**Background**

A regional education authority is tendering for small wheeled social robots for its primary schools. The robot leads games and shows lessons. It has two arms that swing, a head that turns and nods, and a screen on its chest. The lessons are about space flight, so it should look like a friendly astronaut. Children will lean on it, hug it and tug its arms. Technicians employed by the authority do the repairs.

**Goals**

- Drive at 0.35 m/s or more, and cross door sills up to 8 mm high.
- Pass and turn on the spot in a 600 mm gap between desks, arms hanging.
- Raise either arm forward through 140 degrees within two seconds, with 0.2 kg in the hand.
- Turn the head 40 degrees to each side, and nod.
- Show lessons on a screen of at least 8 inches to pupils who stand one to two metres away.
- Work five hours on a charge, and recharge within 12 hours from a wall socket.

**Constraints**

- Height up to 950 mm, mass up to 20 kg.
- Toy safety rule for fingers: a gap between moving parts that admits a 5 mm rod must also admit a 12 mm rod.
- A child's push or pull of 100 N on any outer part must not break it.
- It must not drive over the edge of a stair or stage. A teacher must be able to halt all movement with one push.
- No screw heads may show from the front. Battery, boards and arms must be replaceable with hand tools.
- Use is indoors, in daylit rooms, with shells wiped clean.
- Volume is 1,000 a year. It is a middle-priced product: cost counts, but so does a long service life.
- The maker assembles in house and has a general machine shop. Regional suppliers offer castings, printed parts, extrusions, mouldings, pressings, laser work, springs, rubber, plating, circuit boards and cable sets.

**Design reasoning**

**What the classroom asks**

I plan for 18 kg, or 177 N. The hard cases are a sill under one wheel, a child pulling with 100 N, and fingers near the joints. The 600 mm gap allows a turning radius of 300 mm. That limits the footprint, and the footprint limits how steady the robot can be.

**Wheels that stay on the floor**

Two driven wheels stand 300 mm apart near the middle, with a castor ahead and one behind. The other choice is drives at the tail and one castor in front. Fitted into the 300 mm radius, with the same 95 mm of nose ahead of the castor's contact, that gives a support triangle 300 mm wide and 205 mm long. Its inscribed circle has a radius of 76 mm, no better than the 78 mm I have at the worst castor position, and its nose swings out at the children.

Four supports need suspension. The castors touch the floor 97 mm ahead of the wheels and 150 mm behind them. With the front castor on an 8 mm sill, rigid wheels would hang 8 × 150/247 = 4.9 mm in the air. So both drives sit on one sprung bogie that can drop 7 mm. Its pivot lies 70 mm ahead of the axle and 40 mm above the floor, so each newton of forward pull adds 40/70 = 0.57 N of load on the tyres. The price is that reversing takes load off them.

Each wheel is 136 mm across and has a 3 N m planetary gear motor. At 340 degrees a second it runs at 0.40 m/s. With an estimated 121 N on the two wheels together, climbing 8 mm takes 121 N × 32 mm = 3.9 N m, before the load that the pull adds, against 6 N m from both motors. The axle runs in two 6903 bearings. The tyre's middle lies only 3.5 mm outside the outer bearing's, so the gearbox carries torque alone.

**A frame inside, shells outside**

Load-bearing shells would save metal, but every battery change would take the structure itself apart. Instead, four 19.05 mm square aluminium columns join the chassis to the shoulder deck. A 100 N push at 750 mm height gives 65 N m at the chassis, or 65/(2 × 0.09) = 361 N of pull in each of two columns, which an M5 screw takes. The battery lies low between them.

**Arms that give way**

An elbow would add a joint that closes on fingers, and waving doesn't need one. Each arm therefore has one joint. With the arm's estimated 0.57 kg taken at 102 mm and 0.2 kg at 248 mm, it needs 0.57 + 0.49 = 1.06 N m. The servo is rated at 1.6 N m and moves at 90 degrees a second.

The arm hangs on a flanged hub in two 6805 bearings, 30 mm apart. A sideways pull of 100 N on the hand gives 100 × 248/30 = 830 N on a bearing, well below its static rating of about 2.6 kN. A tolerance ring between servo and hub slips at 3 N m, so a child who forces an arm doesn't strip the gears. A Hall switch finds zero again after a slip.

**A head without a finger trap**

A flat-bottomed head over a flat collar of 80 mm radius would open and close by 80 × sin 10° = 14 mm as it nods. I make the head's underside a ball of 135 mm radius about the crossing of both axes, and the collar its socket. The gap is 3.5 mm and stays under 4 mm in every pose.

A servo turns the head through a 2:1 gear pair, with 1 N m available. Speeding up the head takes roughly 0.1 N m. A worm gear motor of 1.5 N m does the nodding. Even with the head's estimated 1.5 kg lying 50 mm off the axis, it needs 0.74 N m, and the worm holds the head with no current. Both drives slip at 2.5 N m.

**The screen's tilt**

The 9-inch touch screen leans back 25 degrees with its middle at 463 mm. A pupil's eye at 1.1 m is square to it from 637/tan 25° = 1.4 m away.

**How the pieces are made at 1,000 a year**

The shells are injection-moulded ABS, mostly 3 mm thick. Thermoforming has cheaper tools, but gives no screw posts, laps or sensor seats on the inside. Moulding asks for draft, even walls and openings that the two mould halves can shut off. The light rings are opal PC, the visor smoked PC.

Brackets and decks are laser-cut steel, bent where needed and zinc-plated, which needs no press tools. Columns, pivot blocks and the bogie's beam are sawn from aluminium bar and drilled in jigs. Hubs, housings and axles are turned. Aluminium faces on which a tolerance ring slips are hard anodised, so that they don't gall.

**Bought parts, power and wiring**

Motors, servos, bearings, castors, wheels, screen, computer, camera, microphones, speakers and fan are bought. The 14.8 V, 21 Ah pack holds 311 Wh. At an estimated 35 W and four fifths of that usable, it lasts 7.1 hours, before any brakes draw on it.

The stop button on the back opens a relay that cuts the six motors of wheels, arms and head, and leaves the computer on. The head's leads pass through a 22 mm bore in the neck, and the arms' lamp leads through the shoulder hubs. The main loom climbs the columns under ties.

**Assembly and service**

The build goes upward: chassis, columns, bogie and castors; bumper, base cover and waist; boards and battery; shoulders and neck; torso shells; head; arms. Front shell screws go in from behind, and arm and ear screws hide under snap-in discs. The back shell comes off with four screws and two plugs, and uncovers the main boards and the way to the battery. An arm comes off with four screws, once its disc and lamp board are out of the way.

**Check against the brief**

- Height and mass: height met, 850 mm. Mass to be weighed, because brakes and a wider base come on top of the estimated 18 kg.
- 600 mm gap: met as drawn. The robot is 474 mm wide, and its arms sweep a radius of about 246 mm. Whether the wider base below still passes and turns with room to spare must be checked.
- Speed: met, 0.40 m/s.
- Sills: forward, to be tested, since the castor needs tyre friction of about 0.5. In reverse, missed: I expect only 2 to 3 mm. So the controller must let it reverse only to get clear of things, and take every sill forward. The authority has yet to say whether that will do; if not, it needs larger castors and a lower bogie pivot.
- Arms: met. 140 degrees takes 1.6 s, which leaves 0.4 s of the two seconds for starting and stopping, and the range ends at 160.
- Head: met, 45 degrees to each side and 10 degrees of nod each way.
- Screen: size met, 9 inches. Its brightness must be chosen by reading tests from two metres in window light.
- Five hours: to be tested, because the 35 W is an estimate. With 2.5 Ah cells the pack would hold 222 Wh and give 222 × 0.8/5 = 35.5 W for that long, which leaves next to nothing for the brakes that the stop needs. With its 3.5 Ah cells it gives 311 × 0.8/5 = 49.8 W, so the brakes may draw nearly 15 W.
- Recharging: 21 Ah at 2 A is 10.5 hours, which leaves 1.5 hours for the taper; to be tested.
- Finger gaps: met at the head and at the arms. With a 7 mm flange on the shoulder hub, the gap to the flank would start at 3 mm and widen toward the arm's edges and the hand, through 5 to 12 mm, which breaks the rule. The flange is 19 mm thick, so each arm stands 12 mm further out and leaves over 14 mm for the 12 mm rod. The wheel openings underneath miss the rule: the bumper's floor lies √(61² + 47²) − 68 = 9 mm from the tyre. They must grow, and the floor sensors beside them move, until the 12 mm rod passes even with the bogie down. The castors' openings still need probing.
- 100 N: to be tested. The rails that hold the torso's lower edge would bend if one fixing took a sideways pull of 100 N alone, so the shells must share it among their screws, or the rails be thicker. The robot tips long before 100 N, so the test must include the fall.
- Stair edges: missed. The floor sensors look 61 mm ahead of the front castor's contact, and only 15 mm ahead until the castor has swung round after reversing. Stopping from full speed within 61 mm takes 1.3 m/s² even without any delay, so it must go slower near edges, yet it can't foresee them. The floor sensors must look further ahead, by what braking tests ask, and aslant past the bumper, since castors moved outward leave no room for that underneath. After every change of direction, turns on the spot included, the controller must hold it to 0.1 m/s for the first 150 mm, until the castors have swung round. At 1.3 m/s² it then stops within 4 mm, plus 1 mm for every 10 ms of delay. As it starts to reverse, the sensors look only 10 mm past the rear castor's contact, so the delay must stay under 60 ms.
- One-push stop: missed. With the power cut, only the drag of the gears holds the wheels and a raised arm, so they may roll on or sink. Wheel motors and arm servos need brakes that close without power, which add cost and mass and draw current while they are open. The wheel motors stand end to end, only 7 mm apart, so the place for their brakes has to be worked out together with the wider stance.
- Hidden screws: met, since they go in from behind or from below, or sit inside the shells, under the head or under the discs.
- Hand tools: met for the battery, the arms and the boards. The two light boards over the wheels couldn't be replaced if they were bonded in, because the cover lifts off only after the shoulder deck. So a peg and two screws hold each, and an angled screwdriver reaches the screws from below once bumper and wheel are off.
- Daylight and wiping: to be tested. The corner infrared sensors are pulsed so that steady daylight drops out, but vents and sensor windows are open to a wet cloth, and need baffles and seals if water gets in. The floor sensors are plain analogue ones: if a sunlit edge misleads them, they must be pulsed too.
- Cost: not costed; tools, parts and assembly must be priced before release.
- Service life: not shown. The authority must name the years and hours, and gears, tolerance rings and battery must be run for them.
- Astronaut look: drawn, with helmet, visor and mittens; children must judge whether it's friendly.

The main weakness is the narrow stance, so the need that children can lean on the robot is missed. A push of about 177 × 78/750 = 18 N at head height, in the worst direction, can tip the robot. Turning between desks doesn't ask for that: the robot sweeps only 246 of the 300 mm allowed. Wheels and castors must move out toward that radius. Even if the tyres reach right out to 300 mm, the 24 mm wide wheels touch the floor 300 − 12 = 288 mm from the middle, and a castor of 25 mm radius and 23 mm trail, swung inward, at 300 − 25 − 2 × 23 = 229 mm. The lines between them would lie 288 × 229/√(288² + 229²) = 179 mm from the middle and the robot would stand only 177 × 179/750 = 42 N, so leaning tests must show how far the head must come down too, and an adult must stay near, which the authority hasn't agreed to.

The model that follows doesn't have the wider stance, the longer reach of the floor sensors, the larger wheel openings or the brakes, and I hold its release for them.

design.py (build123d, millimetres) builds the pieces and their assembly, and ends with product, the parts list, where each made piece names the folder of its shop programs. Its other words: bodies: what moves as one, the first standing still; joins: how the copies of a body hold; joints: a tree, each at 0 in the pose drawn; stops: copies that meet at the end of a range; couples: gears, screws, belts and cables; rolls: how it runs on the floor; springs: their two ends; cables: drawn only; order: each copy with the way it comes from, and how far; show: about six seconds of the product at work; along: threaded on before the wire is fixed; bends: pressed aside as the other moves; yearly: how many are made in a year; spec: the ratings, loads, sizes and flows of such a product; drives: what moves each axis; tools: tool points with their payload. Part 1 of 5:

FILE: design.py
"""Classroom robot: two driven wheels, two swinging arms, a head that turns and nods, and a chest screen.

It faces -x and its left side is -y. Shells are drawn where they stand, about the point on the floor under the robot.
"""
import math
from functools import cache

from build123d import *


# ---- Skeleton
AXIS_X = 8  # neck, shoulders and the torso's parting
AXLE_X, WHEEL_D = -22, 136
AXLE_Z = WHEEL_D / 2
SHOULDER_Z, ARM_Y = 508, 197
NOD_Z = 711
LEFT_LIFT, RIGHT_LIFT = -7, 142  # forward from hanging
LIFT_RANGE, YAW_RANGE, NOD_RANGE = (-30, 160), 45, 10

# ---- Shells. Rows are (z, front x, back x, half width, fullness); a fullness of 0.71 is an ellipse.
WALL, SEAM, DRAFT = 3, 0.4, 1
TONGUE, REBATE = 3, 1.5  # lap where two shells meet
TORSO_SEAM = 0.7  # the torso's shells seat on the frame, and keep clear of each other
ROOT, TIGHT_ROOT = WALL / 2, 0.8  # radius in the inside corners of the mouldings; less beside a screw's head, a ring or a narrow channel
WELL_WALL = 0.8  # share of the wall round a well, so that it leaves no sink in the skin
GATE_FLAT = 0.5  # a flat on the edge of windows, rings and discs leaves room for the stub of the gate
SHUT_OFF = 4  # lean of the edges where the halves of a mould shut on each other
BASE_ROWS = [(50, -205, 167, 181, 1.0), (95, -199, 163, 174, 1.0), (130, -189, 157, 161, 1.0), (158, -176, 146, 143, 1.0),
             (175, -164, 129, 123, 1.05), (182, -156, 114, 110, 1.15)]
PLINTH_ROWS = [(176, -155, 109, 106, 1.25), (181, -152, 105, 102, 1.25), (186, -147, 100, 97, 1.25)]
WAIST_ROWS = [(186, -137, 90, 87, 1.3), (228, -138, 91, 88, 1.3), (270, -139, 92, 89, 1.3)]
RIM_Z, BUMPER_Z, WAIST_Z = 60, 18, 186
BUMPER_TOP, BUMPER_EDGE, BUMPER_PROUD, BUMPER_TAPER = RIM_Z - SEAM, 10, 1, 3
ARCH_Y, ARCH_Z, ARCH_LEAN = 187, 52, 4
BOW_R, BOW_W = 93, 9.5
ARCH_BLEND, PANEL_BLEND, SURROUND_BLEND = 15, 5, 12  # where the bulges flow into their shells
PANEL_X, PANEL_LEAN, PANEL_W, PANEL_H = -213, 11, 112, 86
PORT_X, PORT_LEAN, PORT_W, PORT_H = 172, 6, 84, 78  # switch and charging socket
PORT_UP, PORT_Y = 54, 19
CORNER, CORNER_R, CORNER_TURN = (-54, 32), 147, 29.5  # centre, radius and heading of the base's round front corners
NOTCH_D, NOTCH_PITCH, NOTCH_COUNT = 7, 7.25, 6  # the sensor windows in each corner; the pitch is in degrees
HATCH = (166, 132)  # way for columns and cables through base and waist
GATE_Y, GATE_HOLE = HATCH[1] / 2 + 10, 9  # cover and waist band are gated on opposite sides, and each has a hole for the other's stub
TORSO_ROWS = [(238, -135, 93, 96, 1.15), (262, -150, 108, 126, 1.2), (300, -162, 120, 146, 1.25), (345, -166, 127, 156, 1.3),
              (400, -157, 131, 160, 1.33), (460, -131, 133, 160, 1.33), (510, -107, 130, 159, 1.27), (542, -93, 123, 152, 1.17),
              (561, -86, 114, 136, 1.0), (571, -77, 98, 102, 0.8), (578, -52, 68, 62, 0.71)]
BELLY_Z, BELLY_RISE = 249, (4, 3)  # lower edge at the parting; degrees that it rises to the front and to the back
BELLY_EDGE, WAIST_GAP, WAIST_WAY = 3, 2, (1.6, 0.95)  # the edge is rounded, and turns in to the waist band; fullness of its opening in front and behind
SCREEN_AT, SCREEN_TILT = (-137, 0, 463), 25
SCREEN_W, SCREEN_H, BEZEL = 183, 137, 14
SURROUND_TAPER = (24, 42, 4)  # its sides, top and bottom spread by these angles; its upper edges run up into the shoulders
CHEST_LINE = [(-166, 0, 337), (-164, 45, 338), (-157, 84, 340), (-145, 108, 343), (-130, 124, 353), (-117, 134, 374), (-110, 136, 410),
              (-101, 136, 448), (-91, 135, 483), (-77, 135, 514), (-60, 137, 539), (-35, 138, 555), (-4, 136, 562), (26, 136, 561),
              (54, 136, 555), (76, 137, 538), (90, 135, 505), (96, 134, 450), (96, 134, 400), (95, 130, 362)]
FLANK_LINE = [(-113, 137, 373), (-101, 142, 365), (-83, 147, 348), (-60, 149, 332), (-38, 151, 323), (-10, 151, 318), (25, 151, 320),
              (55, 148, 332), (78, 142, 350), (92, 133, 364)]
TRIM_W, TRIM_T = 4.4, 2
COLLAR_R, COLLAR_STEP_Z, COLLAR_TOP_Z, COLLAR_HOLE_R = 86, 581, 596, 28
YOKE, YOKE_BLEND = (-83, 104, 110, 0.85), 4  # the collar's foot spreads over the shoulders to an oval seam: front x, back x, half width, fullness
YOKE_FOOT_Z = 562.5  # a land takes the feather edge off its front
# The head's underside is a ball about the crossing of its two axes, and the collar is its socket, so the gap between them is too narrow for a finger in every pose.
BALL_R, BALL_GAP, BALL_TURNS = 135, 3.5, (15, 25, 35, 42)  # degrees from straight down
BALL_RINGS = [(NOD_Z - BALL_R * math.cos(angle), BALL_R * math.sin(angle)) for angle in map(math.radians, BALL_TURNS)]
HEAD_ROWS = [*[(z, AXIS_X - r, AXIS_X + r, r, 0.707) for z, r in BALL_RINGS], (633, -114, 118, 108, 0.74), (670, -131, 137, 123, 0.78),
             (710, -130, 144, 128, 0.78), (750, -119, 139, 124, 0.78), (785, -99, 119, 108, 0.76), (815, -68, 87, 79, 0.73),
             (833, -33, 51, 44, 0.71), (838, -8, 24, 16, 0.71)]
CREST_ROWS = [(-69, 822, 831, 5, 0.71), (-65, 816, 837, 16, 0.75), (-54, 809, 843, 30, 0.8), (-38, 803, 847, 41, 0.85),
              (-14, 800, 850, 47, 0.85), (15, 800, 848, 46, 0.85), (45, 800, 839, 39, 0.8), (66, 800, 829, 28, 0.75)]  # (x, z0, z1, half width, fullness)
EYE_X, EYE_Z, EYE_D = -67, 826, 14
FACE_SEAM = [(-61, 570), (-69, 630), (-68, 664), (-69, 698), (-66, 736), (-52, 771), (-36, 791), (-26, 808), (-21, 830), (-18, 850), (-17, 880)]
VISOR_LINE = [(0, 791), (40, 787), (68, 779), (85, 767), (91, 752), (92, 728), (91, 703), (83, 684), (66, 673), (45, 673), (22, 679), (0, 682)]
VISOR_T, VISOR_LEDGE, VISOR_PLAY = 1.5, 5, 0.2
THROAT_R = 50  # opening under the head; its edge stays inside the collar, meets the neck sleeve at 12 degrees of nod and is the stop
EAR_Y, EAR_R = 121, 49
RING_W, RING_DEEP, DISC_CROWN = 8.5, 10, 4
RING_ROOT = 1  # radius under the band of a light ring
HOOK_W, HOOK, LEDGE_Z, CATCH_Z = 10, 0.6, (-2.4, -0.8), -7.4  # how a disc snaps into its ring
PRY_NOTCH = (6, 1.2)
# Arm rows are (distance from the shoulder, half width, depth inward, depth outward, fullness).
ARM_ROWS = [(-67, 9, 5, 7, 0.9), (-63, 27, 14, 22, 1.2), (-51, 46, 20, 33, 1.55), (-26, 63, 22, 39, 1.8), (0, 69, 22, 40, 1.8), (55, 73, 22, 38, 1.8),
            (130, 77, 22, 37, 1.7), (175, 73, 22, 35, 1.6), (200, 66, 21, 32, 1.5), (216, 51, 13, 21, 1.4)]
MITTEN_ROWS = [(196, 58, 17, 26, 1.4), (223, 53, 16, 25, 1.4), (248, 46, 14, 23, 1.4), (264, 38, 11, 19, 1.3), (271, 26, 4, 10, 1.1)]
MITTEN_WALL = 2.5
CAP_Y, CAP_R = 36, 53  # the ring on the shoulder
WRIST_FROM, WRIST_TO, WRIST_W = 191, 210, 44
CUFF_Z, CUFF_SLANT = 213, 14  # the inner shell ends in a land round the mitten, not in a feather edge
RIB, RIB_DRAFT = 1.8, 0.55  # ribs and posts

# ---- Fasteners: clearance holes and pilot holes by thread size
CLEAR = {3: 3.4, 3.5: 3.8, 4: 4.5, 5: 5.5}
CLINCH = {3: (4.2, 6.3, 1.5), 4: (5.4, 7.9, 2)}  # self-clinching nuts: hole, body, height
PILOT = {2.9: 2.2, 3.5: 2.7}
PITCH = {3: 0.5, 4: 0.7, 5: 0.8}
CIRCLIPS = {17: (16.2, 1.1, 1), 25: (23.9, 1.3, 1.2), 35: (33, 1.6, 1.5)}  # DIN 471: groove diameter, groove width, thickness
INSERT_HOLE, INSERT_L = 5, 8
THICK_T, PLATE_T, SHEET_T, THIN_T = 4.76, 2.66, 2.28, 1.52  # 3/16 inch plate, and 12, 13 and 16 gauge steel

# ---- Base, inside
CHASSIS_Z = 95
CHASSIS_TOP = CHASSIS_Z + PLATE_T
CHASSIS_HALF = [(-182, 62), (-138, 134), (-44, 134), (-44, 110), (0, 110), (0, 134), (90, 134), (124, 100), (142, 40)]  # one side, with a notch for the wheel housing
TRACK, WHEEL_W = 300, 24
MOTOR_Y, MOTOR_D, MOTOR_L, MOTOR_BOSS, MOTOR_PCD, MOTOR_SHAFT, MOTOR_FLAT = 114, 36, 110.5, 22, 28, 8, 7
WHEEL_BEARINGS, WHEEL_PCD, WHEEL_FLANGE, WHEEL_BARREL, WHEEL_DOWEL, KEY_HOLE = (18, 29), 46, (56, 5), 38, (4, 8), 5
DIAMOND = (3.99, 3.2, 1)  # the head of a wheel housing's second pin: diameter (g6), width, width of each land
AXLE_FROM, AXLE_COLLAR, AXLE_FLANGE, AXLE_PILOT, AXLE_PCD, SET_SCREW_AT, WHEEL_WEB = 5.5, 21, (40, 5), (18, 4), 30, 12.8, 6
CASTOR_X = (-142, 105)
CASTOR_H, CASTOR_D, CASTOR_TRAIL, CASTOR_PITCH, CASTOR_WELL = 70, 50, 23, 48, 51
WHEEL_WELL = (122, WHEEL_W + 8)
# Both castors are fixed to the chassis. The two drives trail on a sprung bogie, which stands on rubber stops and can drop 7, so that the wheels stay down
# while a castor is on a sill of 10. Its pivot lies low and ahead of the axle: pulling forward presses the wheels onto the floor.
BOGIE_X, BOGIE_Z, BOGIE_H, BOGIE_NOSE, BOGIE_CORNER = -92, 40, 44, 12, 5
BOGIE_PIN, BOGIE_BUSH, BOGIE_PLAY = (8, 20), (10, 5.5, 15, 1), 0.25  # the bush: outside, length, flange, wall
LIMIT_UP, LIMIT_HOLE, LIMIT_AHEAD = 36, 12.5, 1.4  # a second pin above the pivot, in a wide hole, ends the bogie's travel
BAR, BAR_PITCH, BAR_TAP = (25.4, 12.7), 14, 14  # pivot blocks and beam are sawn from one flat bar, and tapped alike in their ends
BLOCK_L, BLOCK_Y = CHASSIS_Z - BOGIE_Z + 10, MOTOR_Y - BOGIE_BUSH[3] - BOGIE_PLAY - BAR[1] / 2
BUMP_STOP, BUMP_PLATE, BUMP_STUD, BUMP_SQUEEZE = (15, 12.6, 15), (13, 1.5), 13, 0.3  # the rubber: root, tip, height
SPRING_D, SPRING_WIRE, SPRING_COILS, SPRING_FREE, SPRING_L = 18.5, 1.2, 5, 34, BUMP_STOP[2] - BUMP_SQUEEZE
SPRING_Y, SPRING_SEAT = 80, (19, 3)
BEAM_X, BEAM_Z = 22, CHASSIS_Z - SPRING_L + SPRING_SEAT[1] - BAR[1] / 2
SPRINGS = [(BEAM_X, side * SPRING_Y) for side in (-1, 1)]
BEAM_SCREWS = [(BEAM_X + i * BAR_PITCH / 2, BEAM_Z) for i in (-1, 1)]
BATTERY = (150, 76, 70)
PAD_T, PAD = 3.4, (40, 68, 5)  # the foam as it sits, and as it is cut
STRAP_W, STRAP_SCREW_Y = 40, 52
CABLE_HOLE, CABLE_HOLES = 16, [(AXLE_X - 80, side * 52) for side in (-1, 1)]
COLUMN, COLUMN_L = 19.05, 365
COLUMN_DX, COLUMN_Y = 45, 52
COLUMNS = [(AXLE_X + i * COLUMN_DX, j * COLUMN_Y) for i in (-1, 1) for j in (-1, 1)]
COLUMN_SIDE = COLUMN_Y + COLUMN / 2
WAIST_RAIL_Z, TIE_Z, BELLY_RAIL_Z = 168, 232, 305
WAIST_SCREWS = [(AXLE_X + i * 20, j * 76) for i in (-1, 1) for j in (-1, 1)]
BUMPER_RIB_H, BUMPER_RIB_ROOT = 29, 2.1
BUMPER_SCREWS = [(x, side * y) for x, y in ((-122, 93), (112, 90)) for side in (-1, 1)]
LUG_TURNS, LUG_DEEP, LUG_UP, LUG_PLAY = (9, 53, 90, 143, 171), 7, 6, 0.3  # lugs of the bumper that stand inside the cover's rim
BLOCK_SCREWS = [(BOGIE_X + i * BAR_PITCH / 2, j * BLOCK_Y) for j in (-1, 1) for i in (-1, 1)]
SWITCH_HOLE, JACK_HOLE = 20, 12.2
BOARD_T, BOARD_POST, BOARD_EDGE, PLUG_H = 1.6, 8, 4.5, 6
SHORT_STANDOFF = 8  # self-clinching, measured from the far face of the sheet
SENSOR_EYE, SENSOR_POST = 20, 9
CLIFF_BOARD, CRADLE_AT, CRADLE_PLAY, CRADLE_HORN = (36, 14), 10, 0.1, (2.2, 3.2)  # a notched rib keeps each cliff sensor's eye over its window
CLIFF_SPOTS = [(-160, 58, 180), (-98, 134, 90), (70, 140, 135), (118, 64, 0)]  # their eyes lie ahead of the front castor, ahead of and behind each wheel, and behind the rear castor
CLIFF_PLACES = [Pos(x, side * y, BUMPER_Z + WALL + SENSOR_POST) * Rot(0, 0, side * turn) for side in (-1, 1) for x, y, turn in CLIFF_SPOTS]
BOW_FLANGE, ARCH_BOARD, ARCH_LAMP_R, ARCH_PLUG_TURN = 2, (87.5, 16, 78), BOW_R - BOW_W / 2, 78  # the curved board behind a bow: radius, width, degrees each way
BOW_POST, BOW_PILOT, BOW_PEG, BOW_PEG_R, BOW_PEG_TURN = (5.4, 4), 5.2, 2.5, 82.5, 70  # posts hold the lamps as far behind the face as they stand apart, for an even glow
SENSOR_R, SENSOR_W, SENSOR_TURN, SENSOR_SCREW_TURN, LENS_UP = 126, 34, 18, 8, 3  # the curved boards behind the windows
RANGER_X, RANGER_Z, RANGER, RANGER_HEAD, RANGER_DROP, RANGER_RIB_Y = (-209, 168), 55, (26, 15), (10, 7, 4.5), 3.5, 10  # the sensors that look ahead and astern

# ---- Torso, inside
DECK_Z = CHASSIS_TOP + COLUMN_L
DECK_TOP = DECK_Z + SHEET_T
DECK_X, DECK_Y = (-78, 62), 132
TAB_W, TAB_L = 16, 22
SIDE_Y, SIDE_W, SIDE_FLANGE = 120, 76, 26
NECK_Z = 2 * SHOULDER_Z - DECK_TOP
NECK_TOP = NECK_Z + SHEET_T
SIDE_SCREWS = [(AXIS_X + i * 26, j * 106) for j in (-1, 1) for i in (-1, 1)]
COLLAR_SCREWS = [(AXIS_X - 54, 0), (AXIS_X + 10, -54), (AXIS_X + 10, 54)]
FRONT_SCREWS = [(x, side * y, z) for x, y, z in ((-122, 100, BELLY_RAIL_Z), (-85, 124, DECK_Z - 14)) for side in (-1, 1)]
BACK_SCREWS = [(x, side * y, z) for x, y, z in ((88, 78, BELLY_RAIL_Z), (69, 112, DECK_TOP + 14)) for side in (-1, 1)]
LCD, LCD_POST, LCD_PITCH, LCD_EAR, GASKET_GAP = (193, 147, 6), 25, (201, 100), (8, 10, 1), 1
GASKET = (LCD[0] + 2, LCD[1] + 4, 1.5), (SCREEN_W + 1, SCREEN_H + 4)  # outside and thickness; window
BRACKET_BACK, BRACKET_W, BRACKET_ARM = WALL + GASKET_GAP + LCD[2] + LCD_POST, 126, 14
BRACKET_SCREWS = [(x, side * 50, z) for x, z in ((-140, 359), (-72, 539)) for side in (-1, 1)]
COMPUTER, COMPUTER_PITCH, COMPUTER_DOWN, COMPUTER_POST = (100, 72), (93, 65), 34, SHORT_STANDOFF - SHEET_T  # Pico-ITX
VENT_Z, VENT_FROM, SPEAKER_X, SPEAKER_Y, SPEAKER_DUCT, FAN_X = 392, 112, 106, 62, 46, 116
SPEAKER_SCREWS = [(SPEAKER_X, side * SPEAKER_Y + i * 21, VENT_Z + j * 21) for side in (-1, 1) for i in (-1, 1) for j in (-1, 1)]
FAN_SCREWS = [(FAN_X, i * 20, VENT_Z + j * 20) for i in (-1, 1) for j in (-1, 1)]
GUARD_WIRE, GUARD_RINGS = 1.4, (9, 16, 23)
STOP_X, STOP_Z, STOP_HOLE = 125, 480, 16.2
POWER_BOARD, POWER_Z, POWER_PITCH = (150, 110), 403, (2 * COLUMN_Y, 76)  # behind the columns
MOTION_BOARD, MOTION_Z = (2 * (COLUMN_DX + BOARD_EDGE), 80), 390  # on their left

# ---- Shoulders and neck
BEARINGS = {"6903": (17, 30, 7), "6805": (25, 37, 7), "6807": (35, 47, 7), "688": (8, 16, 5)}
PRESS, LIGHT_PRESS, DOWEL_PRESS = 0.02, 0.012, 0.025  # interference of bearing seats (N7), of the small pivot bearings' seats, and of dowel holes
SLIP = 0.03  # play in reamed holes that locate
HOUSING_D, HOUSING_FLANGE, HOUSING_PITCH, HOUSING_PILOT = 54, 75, 46, 44
SHOULDER_HOUSING, NECK_HOUSING_L, FLANGE_T = (0.5, 37.5), 35, 4
HUB_FACE, HUB_FLANGE_T, HUB_BORE, HUB_PILOT = 177, 19, 14, 20  # the thick flange holds the arm so far off the flank that no finger is caught
STOP_PIN_R, STOP_PIN_D, STOP_PIN_L, STOP_SLOT = 22.7, 5, 12, (5.4, 5)
STOP_TURN = (LIFT_RANGE[1] - LIFT_RANGE[0]) / 2 + 5  # the slot's half length: 5 degrees past the controller's limits
STOP_PINS = {side: 90 - side * sum(LIFT_RANGE) / 2 for side in (-1, 1)}
HUB_END, HUB_CABLE_AT, CLUTCH_L, CLUTCH_FLOOR = -20.5, -5.5, 17, 3
SERVO, SERVO_HORN, HORN_PCD = (45, 25, 35), 5, 14
SERVO_SCREWS = [(x, y) for x in (13, 29) for y in (-9, 9)]
SERVO_POST, CLUTCH_RING = 30, 0.75
LAMP_D, LAMP_PCD = 70, 40
LIMITER, ARM_WASHER, ARM_WAY = (4.3, 6), (9, 0.8), 9.5  # the arm's screws draw up on metal sleeves in its inner wall, and go in through tubes
ARM_DOWEL, ARM_DOWEL_R, ARM_DOWEL_UP = (4, 10), 16.5, 4  # it clocks the arm on its hub
LAMP_SCREWS, LAMP_PILOT = [(side * LAMP_PCD / 2, 0) for side in (-1, 1)], 9  # in the arm the lamp board has screws of its own
HARD_COAT = 0.05  # half of it grows outward, so it closes a gap between two coated faces by as much
SPACER_WALL = 1.7  # from the journal to the outside of the spacer between two bearings
INDEX_MAGNET, INDEX_SUNK, INDEX_GAP, INDEX_L = (4, 2), 0.3, SPACER_WALL + 0.5, 25  # a Hall switch in each housing sees its hub or sleeve pass zero, whatever the clutch has slipped
NECK_SKIRT, YAW_NOTCH, YAW_TURN, YAW_PIN_L, YAW_PIN_DOWN = 10, (7, 7), YAW_RANGE + 4, 16, 6  # the yaw stop: a pin in a notch of the housing
MODULE, GEAR_TEETH, PINION_TEETH, GEAR_W, BACKLASH = 1, 64, 32, 7, 0.15
MESH_ROOM = 0.35  # the centres stand open for the pinion's swelling, the gear's coat and the play of the servo's screws
GEAR_CENTRES = MODULE * (GEAR_TEETH + PINION_TEETH) / 2 + MESH_ROOM
GEAR_Z, GEAR_HUB = NECK_TOP + 8, 16
SLEEVE_D, SLEEVE_SEAT, SLEEVE_BORE, SLEEVE_UP, SLEEVE_PCD = 46, 38, 22, 65, 34
SLEEVE_TOP, GEAR_BORE, YAW_RING_W = NECK_TOP + SLEEVE_UP, SLEEVE_SEAT + 2 * CLUTCH_RING, 10

# ---- Head, inside
EAR_POST, CHIN_POST = 30, 40
FRAME_Y = EAR_Y - RING_DEEP - WALL - EAR_POST
FRAME_X, FRAME_TOP = -45, 806
FORK_Y, FORK_W = 52, 44
CUP_D, CUP_T, CUP_PILOT, NOD_POST = 32, 6, 1.5, 15
CUP_SCREWS = [(x, z) for z in (8, -8) for x in (-9, 9)]
NOD_SCREWS = [(x, z) for z in (8, -25) for x in (-9, 9)]
PIVOT_D, NOD_HUB = 8, (6, 12, 10)
PIVOT_FLANGE, PIVOT_BOSS, CROSS_PIN, CROSS_PIN_AT = (48, 6), 16, 3, 14
CROSS_PIN_WALL, CROSS_PIN_SLOT, NOSE_GAP = 0.6, 0.36, 0.3  # a spring pin, and a hub that stands off the bearing, take up what the two cross holes differ by
FACE_SCREWS = [(side * y, z) for y, z in ((30, 636), (42, 796)) for side in (-1, 1)]
FACE_POSTS = [(FRAME_X - CHIN_POST * (z < NOD_Z), y, z) for y, z in FACE_SCREWS]
HEAD_BOARD, HEAD_BOARD_Z, HEAD_BOARD_POST = (116, 60), 731, 40
MIC_D, MIC_X, MIC_PITCH, MIC_POST, MIC_SOCKET = 58, -10, 30, 30, (21, 8)
MIC_Z = FRAME_TOP + SHEET_T + MIC_POST
MIC_PCD, MIC_CAPSULE, MIC_SEAL, MIC_PORT = 46, 6, (12, 5.4, 11), 1.5  # a foam ring seals each capsule to a port of its own in the crest
CROWN_LAP_X, HELMET_SHIFT = 5, TONGUE + 1  # a helmet half goes on this far back, and slides forward under the face
HELMET_SLANT = (14, 120, 66)  # it comes down into the collar from behind, beside and above

# ---- Where the plugs stand on the boards
POWER_PLUGS = {"battery": (-30, -46), "thermistor": (-46, -49), "switch": (40, -48), "charger": (56, -49), "left arch": (-66, -49), "right arch": (68, -49),
               "motion": (-68, -14), "logic": (-69, 20), "computer": (68, 14), "stop": (-36, 49), "left lamp": (-64, 49), "right lamp": (64, 49),
               "back": (18, 49), "sound": (2, -48)}
MOTION_PLUGS = {"supply": (43, -14), "logic": (44, 14), "computer": (-44, 14), "left sensors": (-33, -35), "right sensors": (-18, -35), "left motor": (2, -34), "right motor": (24, -34),
                "left index": (-35, 35), "right index": (-25, 35), "neck index": (-15, 35), "head": (0, 34), "left servo": (16, 34), "right servo": (30, 34)}
HEAD_PLUGS = {"supply": (0, 20), "motor": (20, -22), "sensor": (-18, -22), "left ear": (50, -12), "right ear": (-50, -12)}
SENSOR_PLUG_R, SENSOR_PLUGS = 115, {"cliff 1": -14.5, "cliff 2": -9.3, "supply": -3.1, "ranger": 3.6, "cliff 3": 9.3, "cliff 4": 14.5}  # degrees along the board


# ======== Forms that several pieces share

def even(rows, count):
    """Rows at even steps on smooth curves through the given ones."""
    steps = [math.hypot(b[0] - a[0], max(abs(v - u) for u, v in zip(a[1:5], b[1:5]))) for a, b in zip(rows, rows[1:])]
    rates = [[(v - u) / h for u, v in zip(a, b)] for a, b, h in zip(rows, rows[1:], steps)]
    inner = [[(p * k + q * h) / (h + k) for p, q in zip(a, b)] for a, b, h, k in zip(rates, rates[1:], steps, steps[1:])]
    slopes = [[2 * p - q for p, q in zip(rates[0], inner[0])], *inner, [2 * p - q for p, q in zip(rates[-1], inner[-1])]]
    out = []
    for i in range(count):
        s, k = i * sum(steps) / (count - 1), 0
        while k < len(steps) - 1 and s > steps[k]:
            s, k = s - steps[k], k + 1
        t, h = s / steps[k], steps[k]
        out.append([(1 + 2 * t) * (1 - t) ** 2 * a + t * (1 - t) ** 2 * h * p + t * t * (3 - 2 * t) * b + t * t * (t - 1) * h * q
                    for a, b, p, q in zip(rows[k], rows[k + 1], slopes[k], slopes[k + 1])])
    return out


def conic_ring(z, x0, x1, y0, y1, full, mid, each=8):
    """Points on four conic quarters that reach from x0 to x1 and from y0 to y1, widest at x = mid."""
    points = []
    for k in range(4 * each):
        quarter, i = divmod(k + each // 2, each)
        t = i / each if quarter % 2 == 0 else 1 - i / each
        bulge = 2 * full * t * (1 - t)
        u, v = (((1 - t) ** 2 + bulge) / ((1 - t) ** 2 + bulge + t * t), (t * t + bulge) / ((1 - t) ** 2 + bulge + t * t))
        points.append(Vector(mid + u * ((x0 if quarter in (1, 2) else x1) - mid), v * (y0 if quarter in (2, 3) else y1), z))
    return points


def body(rows, inset=0, count=24):
    """A smooth solid along z through rows (z, x0, x1, y0, y1, fullness, mid), or the room that lies inset inside it."""
    rings, wires = [conic_ring(*row) for row in even(rows, count)], []
    for k, ring in enumerate(rings):
        if k == 0:
            along = [b * 4 - a * 3 - c for a, b, c in zip(*rings[:3])]
        elif k == count - 1:
            along = [c * 3 - b * 4 + a for a, b, c in zip(*rings[-3:])]
        else:
            along = [b - a for a, b in zip(rings[k - 1], rings[k + 1])]
        points = [p - (ring[(i + 1) % len(ring)] - ring[i - 1]).cross(along[i]).normalized() * inset for i, p in enumerate(ring)]
        if k in (0, count - 1):  # the ends stay flat
            level = sum(p.Z for p in points) / len(points)
            points = [Vector(p.X, p.Y, level) for p in points]
        wires.append(Wire([Edge.make_spline(points, periodic=True, parameters=list(range(len(points) + 1)))]))
    return Solid.make_loft(wires)


def upright(rows, mid):
    """Rows of a shell that is the same on both sides."""
    return [(z, front, back, -half, half, full, mid) for z, front, back, half, full in rows]


def slab(x=(-500, 500), y=(-500, 500), z=(-500, 1000)):
    """The room between planes, to trim a shell with."""
    return Solid.make_box(x[1] - x[0], y[1] - y[0], z[1] - z[0], Plane((x[0], y[0], z[0])))


def rod(radius, length, at, way, draft=0):
    """A round post or hole from a point along a direction; it widens by its draft."""
    plane = Plane(at, z_dir=way)
    if draft:
        return Solid.make_cone(radius, radius + length * math.tan(math.radians(draft)), length, plane)
    return Solid.make_cylinder(radius, length, plane)


def chamfered(profile):
    """A profile of (radius, z) corners; a third figure is the chamfer at that corner."""
    out = []
    for k, (r, z, *size) in enumerate(profile):
        for r1, z1, *_ in (profile[k - 1], profile[(k + 1) % len(profile)]) if size else ():
            share = size[0] / math.hypot(r1 - r, z1 - z)
            out.append((r + (r1 - r) * share, z + (z1 - z) * share))
        out += [] if size else [(r, z)]
    return out


def turned(profile, *rounds):
    """A profile revolved about z. Each of the rounds is one of its corners and a radius."""
    with BuildPart() as part:
        with BuildSketch(Plane.XZ) as outline:
            Polygon(*chamfered(profile), align=None)
            for corner, radius in rounds:
                fillet(outline.vertices().sort_by_distance(corner)[0], radius)
        revolve(axis=Axis.Z)
    return part.part


def well(radius, length, at, way, draft, root):
    """A drafted hole from its floor along a direction, with a radius round the floor."""
    mouth = radius + length * math.tan(math.radians(draft))
    return Plane(at, z_dir=way) * turned([(0, 0), (radius, 0), (mouth, length), (0, length)], ((radius, 0), root))


def pod(plane, width, height, corner, edge, tapers, depth, inset):
    """A raised panel whose face lies on the plane; its sides, top and bottom spread toward the shell behind it."""
    def outline(deep):
        side, top, bottom = (deep * math.tan(math.radians(angle)) - inset / math.cos(math.radians(angle)) for angle in tapers)
        return Plane((0, (top - bottom) / 2, -deep)), (width + 2 * side, height + top + bottom, corner + side)

    with BuildPart() as part:
        for place, sizes in (outline(inset), outline(depth)):
            with BuildSketch(place):
                RectangleRounded(*sizes)
        loft(ruled=True)
        fillet(part.faces().sort_by(Axis.Z)[-1].edges(), edge - inset)
    return plane * part.part


def strip(path, thickness):
    """The section of a bent sheet along its middle line; the inside radius is one thickness."""
    points = [Vector(p) for p in path]
    ways = [(b - a).normalized() for a, b in zip(points, points[1:])]
    lefts = [Vector(-w.Y, w.X) for w in ways]
    mitres = [lefts[0], *[(a + b) / (1 + a.dot(b)) for a, b in zip(lefts, lefts[1:])], lefts[-1]]
    with BuildSketch() as section:
        Polygon(*[p - m * thickness / 2 for p, m in zip(points, mitres)], *[p + m * thickness / 2 for p, m in zip(points, mitres)][::-1], align=None)
        for k in range(1, len(points) - 1):
            turn = math.copysign(1, ways[k - 1].cross(ways[k]).Z)
            for side, radius in ((turn, thickness), (-turn, 2 * thickness)):
                fillet(section.vertices().sort_by_distance(points[k] + mitres[k] * side * thickness / 2)[0], radius)
    return section.sketch


def square(pitch_x, pitch_y=None):
    """The four corners of a hole pattern."""
    return [(i * pitch_x / 2, j * (pitch_y or pitch_x) / 2) for i in (-1, 1) for j in (-1, 1)]


def on_circle(diameter):
    """Four holes on a bolt circle, at 45 degrees."""
    return square(diameter / math.sqrt(2))


def polar(radius, turn):
    return radius * math.cos(math.radians(turn)), radius * math.sin(math.radians(turn))


def leaning(at, way, lean):
    """A plane that looks along a level direction, tipped back by an angle; its y points up."""
    normal = Vector(way) * math.cos(math.radians(lean)) + Vector(0, 0, math.sin(math.radians(lean)))
    return Plane(at, x_dir=Vector(0, 0, 1).cross(Vector(way)), z_dir=normal)


def on_skin(skin, centre, toward):
    """The point of a skin that is seen from its centre toward a point, and the way outward there."""
    point, normal = skin.find_intersection_points(Axis(centre, Vector(toward) - Vector(centre)))[-1]
    return point, normal if normal.dot(point - Vector(centre)) > 0 else -normal


# ======== Base

ARCHES = [leaning((AXLE_X, side * ARCH_Y, ARCH_Z), (0, side, 0), ARCH_LEAN) for side in (-1, 1)]
PANEL = leaning((PANEL_X, 0, RIM_Z), (-1, 0, 0), PANEL_LEAN)
PORT = leaning((PORT_X, 0, RIM_Z), (1, 0, 0), PORT_LEAN)
CORNERS = [Pos(CORNER[0], side * CORNER[1], RIM_Z) * Rot(0, 0, 180 - side * CORNER_TURN) for side in (-1, 1)]
NOTCH_TURNS = [(k - (NOTCH_COUNT - 1) / 2) * NOTCH_PITCH for k in range(NOTCH_COUNT)]
SENSOR_BOARDS = [corner * Pos(0, 0, -LENS_UP - BOARD_T) for corner in CORNERS]
SENSOR_HOLES = [polar(SENSOR_R, side * SENSOR_SCREW_TURN) for side in (-1, 1)]
SENSOR_SEATS = [board * Pos(x, y) for board in SENSOR_BOARDS for x, y in SENSOR_HOLES]
RANGERS = [leaning((x, 0, RANGER_Z), (end, 0, 0), 0).location for x, end in zip(RANGER_X, (-1, 1))]


def arch_form(inset):
    """The bulge over a wheel: a flat face, a round edge and a flank that sweeps out into the base."""
    with BuildPart() as arch:
        with BuildSketch(Plane.XZ):
            with BuildLine():
                Polyline((0, -75), (0, -inset), (BOW_R + 3, -inset))
                edge = JernArc((BOW_R + 3, -inset), (1, 0), 7 - inset, -80)
                flank = JernArc(edge @ 1, edge % 1, 170 + inset, 15)
                Polyline(flank @ 1, ((flank @ 1).X, -75), (0, -75))
            make_face()
        revolve(axis=Axis.Z)
    return Rot(0, 0, -90) * arch.part


@cache
def base_form(inset):
    with BuildPart() as form:
        add(body(upright(BASE_ROWS, AXLE_X), inset, 14))
        add(body(upright(PLINTH_ROWS, AXLE_X), inset, 4) & slab(z=(0, WAIST_Z - inset)))
        fillet(form.edges(Select.NEW), ROOT + inset)
        fillet(form.faces().sort_by(Axis.Z)[-1].edges(), ROOT + WALL - inset)
        bulges = [(plane * arch_form(inset), ARCH_BLEND) for plane in ARCHES]
        bulges.append((pod(PANEL, PANEL_W, 2 * PANEL_H, 10, 5, (16, 20, 16), 36, inset), PANEL_BLEND))
        bulges.append((pod(PORT, PORT_W, 2 * PORT_H, 10, 5, (16, 20, 16), 30, inset), PANEL_BLEND))
        for bulge, blend in bulges:
            add(bulge)
            fillet(form.edges(Select.NEW).filter_by(lambda edge: (edge @ 0.5).Z > RIM_Z), blend + inset)
        add(slab(z=(-500, RIM_Z - 2 * bool(inset))), mode=Mode.SUBTRACT)
    return form.part


def notch_way(turn):
    return Vector(-math.cos(math.radians(turn)), math.sin(math.radians(turn)), 0)


def sensor_notches():
    """Round windows, half in the cover and half in the bumper. The lens of an infrared emitter or receiver stands in each."""
    return [corner * Rot(0, 0, turn) * rod(NOTCH_D / 2, 30, (CORNER_R - 10, 0, 0), (1, 0, 0)) for corner in CORNERS for turn in NOTCH_TURNS]


def hatch(z, side):
    """With the screws' holes, and on one side the hole for a gate's stub."""
    with BuildPart() as way:
        with BuildSketch(Plane.XY.offset(z - 1)):
            with Locations((AXLE_X, 0)):
                RectangleRounded(*HATCH, 20)
            with Locations(*WAIST_SCREWS):
                Circle(CLEAR[4] / 2)
            with Locations((AXLE_X, side * GATE_Y)):
                Circle(GATE_HOLE / 2)
        extrude(amount=WALL + 2)
    return way.part


def make_base_cover(drilled=True):
    with BuildPart() as cover:
        add(base_form(0))
        add(base_form(WALL), mode=Mode.SUBTRACT)
        add(hatch(WAIST_Z - WALL, -1), mode=Mode.SUBTRACT)
        with BuildSketch(*[plane.offset(1) for plane in ARCHES]):  # openings for the bows
            Circle(BOW_R)
        extrude(amount=-WALL - 2, mode=Mode.SUBTRACT)
        add(sensor_notches(), mode=Mode.SUBTRACT)
        if drilled:
            with BuildSketch(PORT.offset(1)):
                with Locations((-PORT_Y, PORT_UP)):
                    Circle(SWITCH_HOLE / 2)
                with Locations((PORT_Y, PORT_UP)):
                    Circle(JACK_HOLE / 2)
            extrude(amount=-WALL - 2, mode=Mode.SUBTRACT)
    return cover.part


def above_rim():
    """What lies above the cover's rim, seen from an arch."""
    return slab(y=(RIM_Z + SEAM - ARCH_Z, 500))


BOW_PEGS = [polar(BOW_PEG_R, side * BOW_PEG_TURN) for side in (-1, 0, 1)]
ARCH_BOARD_AT = Pos(0, 0, -WALL - BOW_FLANGE - BOW_POST[1] - BOARD_T) * Rot(0, 0, 90)


def make_arch_bow():
    """Light guide of hat section; its flanges lie behind the cover and the arch panel, and carry the lamps' board on three posts: a peg on the top one, a screw in each of the others."""
    outer, inner, back = BOW_R - 0.15, BOW_R - BOW_W, -WALL - BOW_FLANGE
    with BuildPart() as bow:
        add(turned([(inner - 4, back), (inner - 4, -WALL), (inner, -WALL), (inner + 0.1, 0, 0.4), (outer - 0.1, 0, 0.4), (outer, -WALL), (outer + 3, -WALL),
                    (outer + 3, back), (outer - 1.9, back), (outer - 2, -2), (inner + 2, -2), (inner + 1.9, back)]).rotate(Axis.Z, -90))
        add(above_rim(), mode=Mode.INTERSECT)
        add([ARCH_BOARD_AT * rod(BOW_POST[0] / 2, BOW_POST[1], (x, y, BOARD_T), (0, 0, 1), DRAFT) for x, y in BOW_PEGS])
        add([ARCH_BOARD_AT * rod(BOW_PEG / 2, BOARD_T + 1, (x, y, BOARD_T), (0, 0, -1), -DRAFT) for x, y in BOW_PEGS[1:2]])
        add([ARCH_BOARD_AT * rod(PILOT[2.9] / 2 + 0.1, BOW_PILOT, (x, y, BOARD_T), (0, 0, 1), -RIB_DRAFT) for x, y in BOW_PEGS[::2]], mode=Mode.SUBTRACT)
    return bow.part


def make_arch_panel():
    with BuildPart() as panel:
        with BuildSketch(Plane.XY.offset(-WALL)):
            Circle(BOW_R - BOW_W - 0.15)
        extrude(amount=WALL)
        fillet(panel.edges().group_by(Axis.Z)[-1], 1)
        add(above_rim(), mode=Mode.INTERSECT)
    return panel.part


@cache
def bumper_body(inset):
    """The tub follows the cover's rim at its top, and grows rounder and narrower toward its rounded lower edge."""
    centre, count = Vector(AXLE_X, 0, RIM_Z), 120
    rim = base_form(0).faces().sort_by(Axis.Z)[0].outer_wire()
    fine = [p - centre for edge in rim.edges() for p in edge.positions([k / 60 for k in range(61)])]
    ways = [notch_way((k + 0.5) * 360 / count) for k in range(count)]
    radii = [max(fine, key=lambda p: way.dot(p) / p.length).length for way in ways]

    def blurred(values, span):
        return [sum(values[(k + j) % count] * (span + 1 - abs(j)) for j in range(-span, span + 1)) / (span + 1) ** 2 for k in range(count)]

    upper = blurred(radii, 1)
    lower = blurred([min(pair) for pair in zip(upper, blurred(radii, 5))], 2)
    edge, knee = BUMPER_EDGE - inset, BUMPER_Z + BUMPER_EDGE
    levels = [(knee - edge * math.cos(angle), BUMPER_EDGE - edge * math.sin(angle)) for angle in map(math.radians, (0, 30, 60))]
    levels += [(knee + (BUMPER_TOP + inset / 3 - knee) * k / 6, inset) for k in range(7)]
    wires = []
    for z, step in levels:
        share = (BUMPER_TOP - z) / (BUMPER_TOP - BUMPER_Z)
        points = [Vector(AXLE_X, 0, z) + way * (high + (low - high) * share + BUMPER_PROUD - step - BUMPER_TAPER * share) for way, high, low in zip(ways, upper, lower)]
        wires.append(Wire([Edge.make_spline(points[::-1], periodic=True, parameters=list(range(count + 1)))]))
    return Solid.make_loft(wires)


def bumper_towers(inset):
    """Hollow towers rise from the floor to the chassis, and to the posts of the sensor boards."""
    tops = [(6, (x, y, CHASSIS_Z)) for x, y in BUMPER_SCREWS] + [(4, tuple(place.position - (0, 0, SENSOR_POST))) for place in SENSOR_SEATS]
    return [well(radius + inset, 90, (x, y, z - WALL + inset), (0, 0, -1), 2, ROOT + inset / 2) for radius, (x, y, z) in tops]


def bumper_ribs():
    """Two from each tall tower to the wall, so that a bump doesn't bend the floor."""
    with BuildPart() as ribs:
        with BuildSketch(Plane.XY.offset(BUMPER_Z + WALL - 1)):
            for x, y in BUMPER_SCREWS:
                with Locations((x + math.copysign(50, x), y)):
                    Rectangle(100 + RIB, RIB)
                with Locations((x, y + math.copysign(50, y))):
                    Rectangle(RIB, 100 + RIB)
        extrude(amount=BUMPER_RIB_H + 1, taper=RIB_DRAFT)
    return ribs.part


def lug_places():
    """On the inside of the cover's rim, with x pointing outward."""
    centre, turns = Vector(AXLE_X, 0, RIM_Z + 1), [side * turn for turn in LUG_TURNS for side in (-1, 1)]
    return [Pos(*tuple(on_skin(base_form(WALL), centre, centre + notch_way(turn))[0])[:2]) * Rot(0, 0, 180 - turn) for turn in turns]


def wall_rib(top):
    """It reaches from x = -LUG_DEEP into the wall."""
    with BuildPart() as rib:
        with BuildSketch(Plane.XY.offset(BUMPER_Z + WALL - 1)):
            with Locations((-LUG_DEEP, 0)):
                Rectangle(2 * LUG_DEEP, BUMPER_RIB_ROOT, align=(Align.MIN, Align.CENTER))
        extrude(amount=top - BUMPER_Z - WALL + 1, taper=RIB_DRAFT)
    return rib.part


def lug_horn():
    """The top of a rib: its ramp leads the cover's rim on, and its foot keeps the rim flush with the bumper."""
    top = BUMPER_TOP + LUG_UP
    with BuildPart() as horn:
        with BuildSketch(Plane.XZ):
            Polygon((-2 * LUG_DEEP, BUMPER_TOP - 1), (-LUG_PLAY, BUMPER_TOP - 1), (-LUG_PLAY - 0.1, RIM_Z + 1), (-3, top), (-2 * LUG_DEEP, top), align=None)
        extrude(amount=BUMPER_RIB_ROOT, both=True)
        add(wall_rib(top + 1), mode=Mode.INTERSECT)
    return horn.part


def ranger_ways():
    """Open from above: a window for the head of each ranging sensor, and a slot for its board."""
    with BuildPart() as window:
        with BuildSketch(Plane.ZX.offset(-RANGER_HEAD[1] / 2 - 0.2)):
            with Locations((RANGER_HEAD[2], 0)):
                Rectangle(2 * RANGER_HEAD[2] - 1, RANGER_HEAD[0] + 0.3)
        extrude(amount=RANGER[1], taper=-SHUT_OFF)
    with BuildPart() as slot:
        with BuildSketch(Plane.ZX.offset(-RANGER_DROP - RANGER[1] / 2)):
            with Locations((-BOARD_T / 2, 0)):
                Rectangle(BOARD_T + 0.1, RANGER[0] + 1)
        extrude(amount=RANGER[1] + 1, taper=-RIB_DRAFT)
    return [place * way.part for place in RANGERS for way in (window, slot)]


def cliff_cradle():
    """In the sensor's frame: the board lies in its notch, between two horns with a lead-in."""
    half, (wide, high) = CLIFF_BOARD[1] / 2 + CRADLE_PLAY, CRADLE_HORN
    flank = [(half, 0), (half + 0.03, BOARD_T), (half + wide / 2, high + 0.2)]
    with BuildPart() as cradle:
        with BuildSketch(Plane((CRADLE_AT, 0, -SENSOR_POST - 1))):
            Rectangle(RIB, 2 * (half + wide))
        extrude(amount=SENSOR_POST + 1 + high, taper=RIB_DRAFT)
        with BuildSketch(Plane.YZ.offset(CRADLE_AT)):
            Polygon(*flank, *[(-y, z) for y, z in flank[::-1]], align=None)
        extrude(amount=RIB, both=True, mode=Mode.SUBTRACT)
    return cradle.part


def make_bumper():
    floor, lugs, posts = BUMPER_Z + WALL, lug_places(), CLIFF_PLACES + SENSOR_SEATS
    ribs = [place * wall_rib(BUMPER_TOP + LUG_UP + 1) for place in lugs]
    ribs += [Pos(x, side * RANGER_RIB_Y) * Rot(0, 0, turn) * wall_rib(RANGER_Z + 2) for x, turn in zip(RANGER_X, (180, 0)) for side in (-1, 1)]
    with BuildPart() as room:
        add(bumper_body(WALL))
        add(bumper_towers(WALL), mode=Mode.SUBTRACT)
        fillet(room.edges(Select.NEW).filter_by_position(Axis.Z, 0, floor + ROOT), ROOT)
        add([bumper_ribs(), *ribs], mode=Mode.SUBTRACT)
    with BuildPart() as bumper:
        add(bumper_body(0))
        add(room.part, mode=Mode.SUBTRACT)
        add([place * lug_horn() for place in lugs])
        add([tower & slab(z=(floor + 2 * ROOT, 500)) for tower in bumper_towers(WALL)])
        add(bumper_towers(0), mode=Mode.SUBTRACT)
        add([rod(3, SENSOR_POST + 1, place.position, (0, 0, -1), 0.6) for place in posts])  # posts for the sensors
        add([rod(PILOT[2.9] / 2 + 0.05, SENSOR_POST, place.position, (0, 0, -1), -0.5) for place in posts], mode=Mode.SUBTRACT)
        add([place * cliff_cradle() for place in CLIFF_PLACES])
        add(sensor_notches() + ranger_ways(), mode=Mode.SUBTRACT)
        with BuildSketch(Plane.XY.offset(BUMPER_Z - 1)):  # openings for wheels, castors and cliff sensors
            with Locations((AXLE_X, -TRACK / 2), (AXLE_X, TRACK / 2)):
                RectangleRounded(*WHEEL_WELL, 6)
            with Locations(*[(x, 0) for x in CASTOR_X]):
                Circle(CASTOR_WELL)
            with Locations(*[(place * Pos(SENSOR_EYE, 0)).position - (0, 0, place.position.Z) for place in CLIFF_PLACES]):
                Circle(7)
        extrude(amount=WALL + 2, mode=Mode.SUBTRACT)
        add([rod(CLEAR[4] / 2, WALL + 2, (x, y, CHASSIS_Z + 1), (0, 0, -1)) for x, y in BUMPER_SCREWS], mode=Mode.SUBTRACT)
    return bumper.part


def waist_form(inset):
    rows = [(z + bool(inset) * 2 * (z > WAIST_Z), *rest) for z, *rest in WAIST_ROWS]
    return body(upright(rows, AXLE_X), inset, 4) & slab(z=(WAIST_Z + inset, 500))


def make_waist():
    with BuildPart() as waist:
        add(waist_form(0))
        add(waist_form(WALL), mode=Mode.SUBTRACT)
        fillet(waist.faces().filter_by(Plane.XY).sort_by(Axis.Z)[1].edges(), ROOT)
        add(hatch(WAIST_Z, 1), mode=Mode.SUBTRACT)
    return waist.part


# ======== Torso

SCREEN = leaning(SCREEN_AT, (-1, 0, 0), SCREEN_TILT)


@cache
def torso_body(inset):
    return body(upright(TORSO_ROWS, AXIS_X), inset, 34)


@cache
def chest_form(inset):
    with BuildPart() as form:
        add(torso_body(inset))
        add(slab(x=(AXIS_X + TONGUE + bool(inset), 500)), mode=Mode.SUBTRACT)
        add(pod(SCREEN, SCREEN_W + 2 * BEZEL, SCREEN_H + 2 * BEZEL, 9, 6, SURROUND_TAPER, 56, inset))
        fillet(form.edges(Select.NEW), SURROUND_BLEND + inset)
    return form.part


@cache
def back_form(inset):
    """The back has a well for the stop button and four for its screws."""
    with BuildPart() as form:
        add(torso_body(inset))
        add(slab(x=(-500, AXIS_X + TORSO_SEAM - bool(inset))), mode=Mode.SUBTRACT)
        wells = [well(5 + WELL_WALL * inset, 60, (x + WALL - inset, y, z), (1, 0, 0), 1.5, TIGHT_ROOT + inset / 2) for x, y, z in BACK_SCREWS]
        add([well(22 + inset, 30, (STOP_X - inset, 0, STOP_Z), (1, 0, 0), 10, ROOT + inset / 2), *wells], mode=Mode.SUBTRACT)
        if inset == WALL:
            fillet(form.edges(Select.NEW), TIGHT_ROOT)
    return form.part


def below_belly(back, lift=0):
    """What lies under the lower edge of the front or the back shell."""
    rise = 200 * math.tan(math.radians(BELLY_RISE[back])) * (1 if back else -1)
    with BuildPart() as wedge:
        with BuildSketch(Plane.XZ):
            with Locations((AXIS_X, BELLY_Z + lift)):
                Polygon((-200, -100), (200, -100), (200, rise), (-200, -rise), align=None)
        extrude(amount=250, both=True)
    return wedge.part


def waist_way(back):
    """The opening in the flange under a torso shell. It is widest at the parting, so that the shell slides on past the waist band."""
    _, front, rear, half, _ = WAIST_ROWS[-1]
    rows = [(z, front - WAIST_GAP, rear + WAIST_GAP, half + WAIST_GAP, WAIST_WAY[back]) for z in (BELLY_Z - 10, BELLY_Z + 10, BELLY_Z + 30)]
    return body(upright(rows, AXIS_X), 0, 3)


def rimmed(form, back, inset=0):
    """A shell's form or its room, cut off at the belly and rounded there."""
    with BuildPart() as shell:
        add(form)
        add(below_belly(back, inset), mode=Mode.SUBTRACT)
        fillet(shell.edges(Select.NEW).filter_by(GeomType.LINE, reverse=True), ROOT if inset else BELLY_EDGE)
    return shell.part


def yoke_ring(grow):
    front, back, half, full = YOKE
    return conic_ring(NECK_Z - 3, front - grow, back + grow, -half - grow, half + grow, full, AXIS_X)

def yoke_prism():
    ring = yoke_ring(0)
    quarter = len(ring) // 4
    return Solid.extrude(Face(Wire([Edge.make_spline(ring[quarter:] + ring[:quarter], periodic=True)])), (0, 0, 120))


def yoke_way(back):
    """A shell's half of the opening round the collar. Its ends run on across the parting, and spread by the shut-off angle."""
    way, half = 1 if back else -1, YOKE[2] + TORSO_SEAM
    bow = sorted((p for p in yoke_ring(SEAM) if way * (p.X - AXIS_X) > 1), key=lambda p: p.Y)
    left, right = (Vector(-way, side * math.tan(math.radians(SHUT_OFF))) for side in (-1, 1))
    ends = [Vector(AXIS_X, side * half, NECK_Z - 3) + lean * 2 * TONGUE for side, lean in ((-1, left), (1, right))]
    edge = Edge.make_spline([ends[0], *bow, ends[1]], tangents=[-left, right])
    return Solid.extrude(Face(Wire([edge, Edge.make_line(*ends)])), (0, 0, 120))


def torso_openings(back):
    """For the neck collar and both shoulders."""
    return [yoke_way(back), *[rod(HOUSING_D / 2 + 3, 120, (AXIS_X, side * 145, SHOULDER_Z), (0, side, 0)) for side in (-1, 1)]]


@cache
def seam_stations(line):
    """Planes across a seam line, each with its y square to the torso's skin."""
    path = Edge.make_spline([Vector(p) for p in line])
    count = round(path.length / 14)
    spots = [on_skin(torso_body(0), (AXIS_X, 0, 430), path @ (k / count)) for k in range(count + 1)]
    ways = [spots[min(k + 1, count)][0] - spots[max(k - 1, 0)][0] for k in range(count + 1)]
    return [Plane(point + out * 0.2, x_dir=out.cross(way), z_dir=out.cross(way).cross(out)) for (point, out), way in zip(spots, ways)]


def bead(stations, grow=0):
    return Solid.make_loft([Wire([Edge.make_ellipse(TRIM_W / 2 + grow, TRIM_T / 2 + grow, plane)]) for plane in stations])


def seam_bead(line, grow):
    return bead(seam_stations(line), grow)


def other_side(line):
    return [(x, -y, z) for x, y, z in line]


SEAM_LINES = {"chest": (*other_side(CHEST_LINE[:0:-1]), *CHEST_LINE), "left": tuple(other_side(FLANK_LINE)), "right": tuple(FLANK_LINE)}


def make_chest_trim():
    """The piping is cut at the parting, so that each shell comes off with its own."""
    with BuildPart() as trim:
        add(seam_bead(SEAM_LINES["chest"], 0))
        split(bisect_by=Plane.YZ.offset(AXIS_X - 0.1), keep=Keep.BOTTOM)
    return trim.part


def make_seam_trim(name, back=0):
    """A short length of piping. back: the side of a length on the back shell."""
    stations, cut, kept = seam_stations(SEAM_LINES[name]), AXIS_X + (TORSO_SEAM + 0.1 if back else -0.1), []
    for a, b in zip(stations, [*stations[1:], stations[-1]]):
        if (a.origin.X > cut + 2 if back else a.origin.X < cut - 2):
            kept.append(a)
        if (a.origin.X < cut) != (b.origin.X < cut):
            share = (cut - a.origin.X) / (b.origin.X - a.origin.X)
            kept.append(Plane(a.origin + (b.origin - a.origin) * share, x_dir=a.x_dir, z_dir=a.z_dir))
    with BuildPart() as trim:
        add(bead([plane for plane in kept if back * plane.origin.Y >= 0]))
    return trim.part


def screw_post(room, at, way, outer, hole):
    """A hollow post that reaches from a point along a direction into the wall round a room."""
    reach = (on_skin(room, at, Vector(at) + Vector(way))[0] - Vector(at)).length + 10
    return rod(outer / 2, reach, at, way, RIB_DRAFT) - rod(hole / 2 + 0.1, reach, at, way, -RIB_DRAFT)


def make_torso_front():
    room = chest_form(WALL)
    posts = [screw_post(room, at, (-1, 0, 0), 7, PILOT[3.5]) for at in FRONT_SCREWS + BRACKET_SCREWS]
    with BuildPart() as shell:
        add(rimmed(chest_form(0), False))
        add(rimmed(room, False, WALL) - posts, mode=Mode.SUBTRACT)
        add(slab(x=(AXIS_X, 50)) - torso_body(REBATE + 0.1), mode=Mode.SUBTRACT)  # leaves the tongue
        add([waist_way(False), *torso_openings(False)], mode=Mode.SUBTRACT)
        with BuildSketch(SCREEN.offset(1)) as window:
            RectangleRounded(SCREEN_W, SCREEN_H, 2)
        extrude(window.sketch, WALL + 3, dir=(1, 0, 0), mode=Mode.SUBTRACT)
        add([seam_bead(line, 0.05) for line in SEAM_LINES.values()], mode=Mode.SUBTRACT)
    return shell.part


def make_torso_back():
    room = back_form(WALL)
    posts = [screw_post(room, at, (1, 0, 0), 6, PILOT[2.9]) for at in SPEAKER_SCREWS + FAN_SCREWS]
    posts += [screw_post(room, (SPEAKER_X, side * SPEAKER_Y, VENT_Z), (1, 0, 0), SPEAKER_DUCT + 3, SPEAKER_DUCT) for side in (-1, 1)]  # ducts from the cones to the vents
    with BuildPart() as shell:
        add(rimmed(back_form(0), True))
        add(rimmed(room, True, WALL) - posts, mode=Mode.SUBTRACT)
        add(slab(x=(0, AXIS_X + TONGUE + TORSO_SEAM)) & torso_body(REBATE - 0.1), mode=Mode.SUBTRACT)  # rebate for the tongue
        add([waist_way(True), *torso_openings(True)], mode=Mode.SUBTRACT)
        with BuildSketch(Plane.YZ.offset(VENT_FROM)):  # speaker and fan vents
            with Locations((-SPEAKER_Y, VENT_Z), (0, VENT_Z), (SPEAKER_Y, VENT_Z)):
                with GridLocations(0, 7, 1, 5):
                    SlotOverall(30, 3.5)
        extrude(amount=40, mode=Mode.SUBTRACT)
        add([rod(CLEAR[4] / 2, WALL + 2, (x - 1, y, z), (1, 0, 0)) for x, y, z in BACK_SCREWS], mode=Mode.SUBTRACT)
        add(rod(STOP_HOLE / 2, WALL + 2, (STOP_X + 1, 0, STOP_Z), (-1, 0, 0)), mode=Mode.SUBTRACT)
        add([seam_bead(line, 0.05) for line in SEAM_LINES.values()], mode=Mode.SUBTRACT)
    return shell.part


def collar_wells(inset):
    """They reach down to the neck deck, for the collar's screws"""
    return [well(4.6 + inset, 50, (x, y, NECK_TOP + WALL - inset), (0, 0, 1), 1.5, TIGHT_ROOT + inset / 2) for x, y in COLLAR_SCREWS]
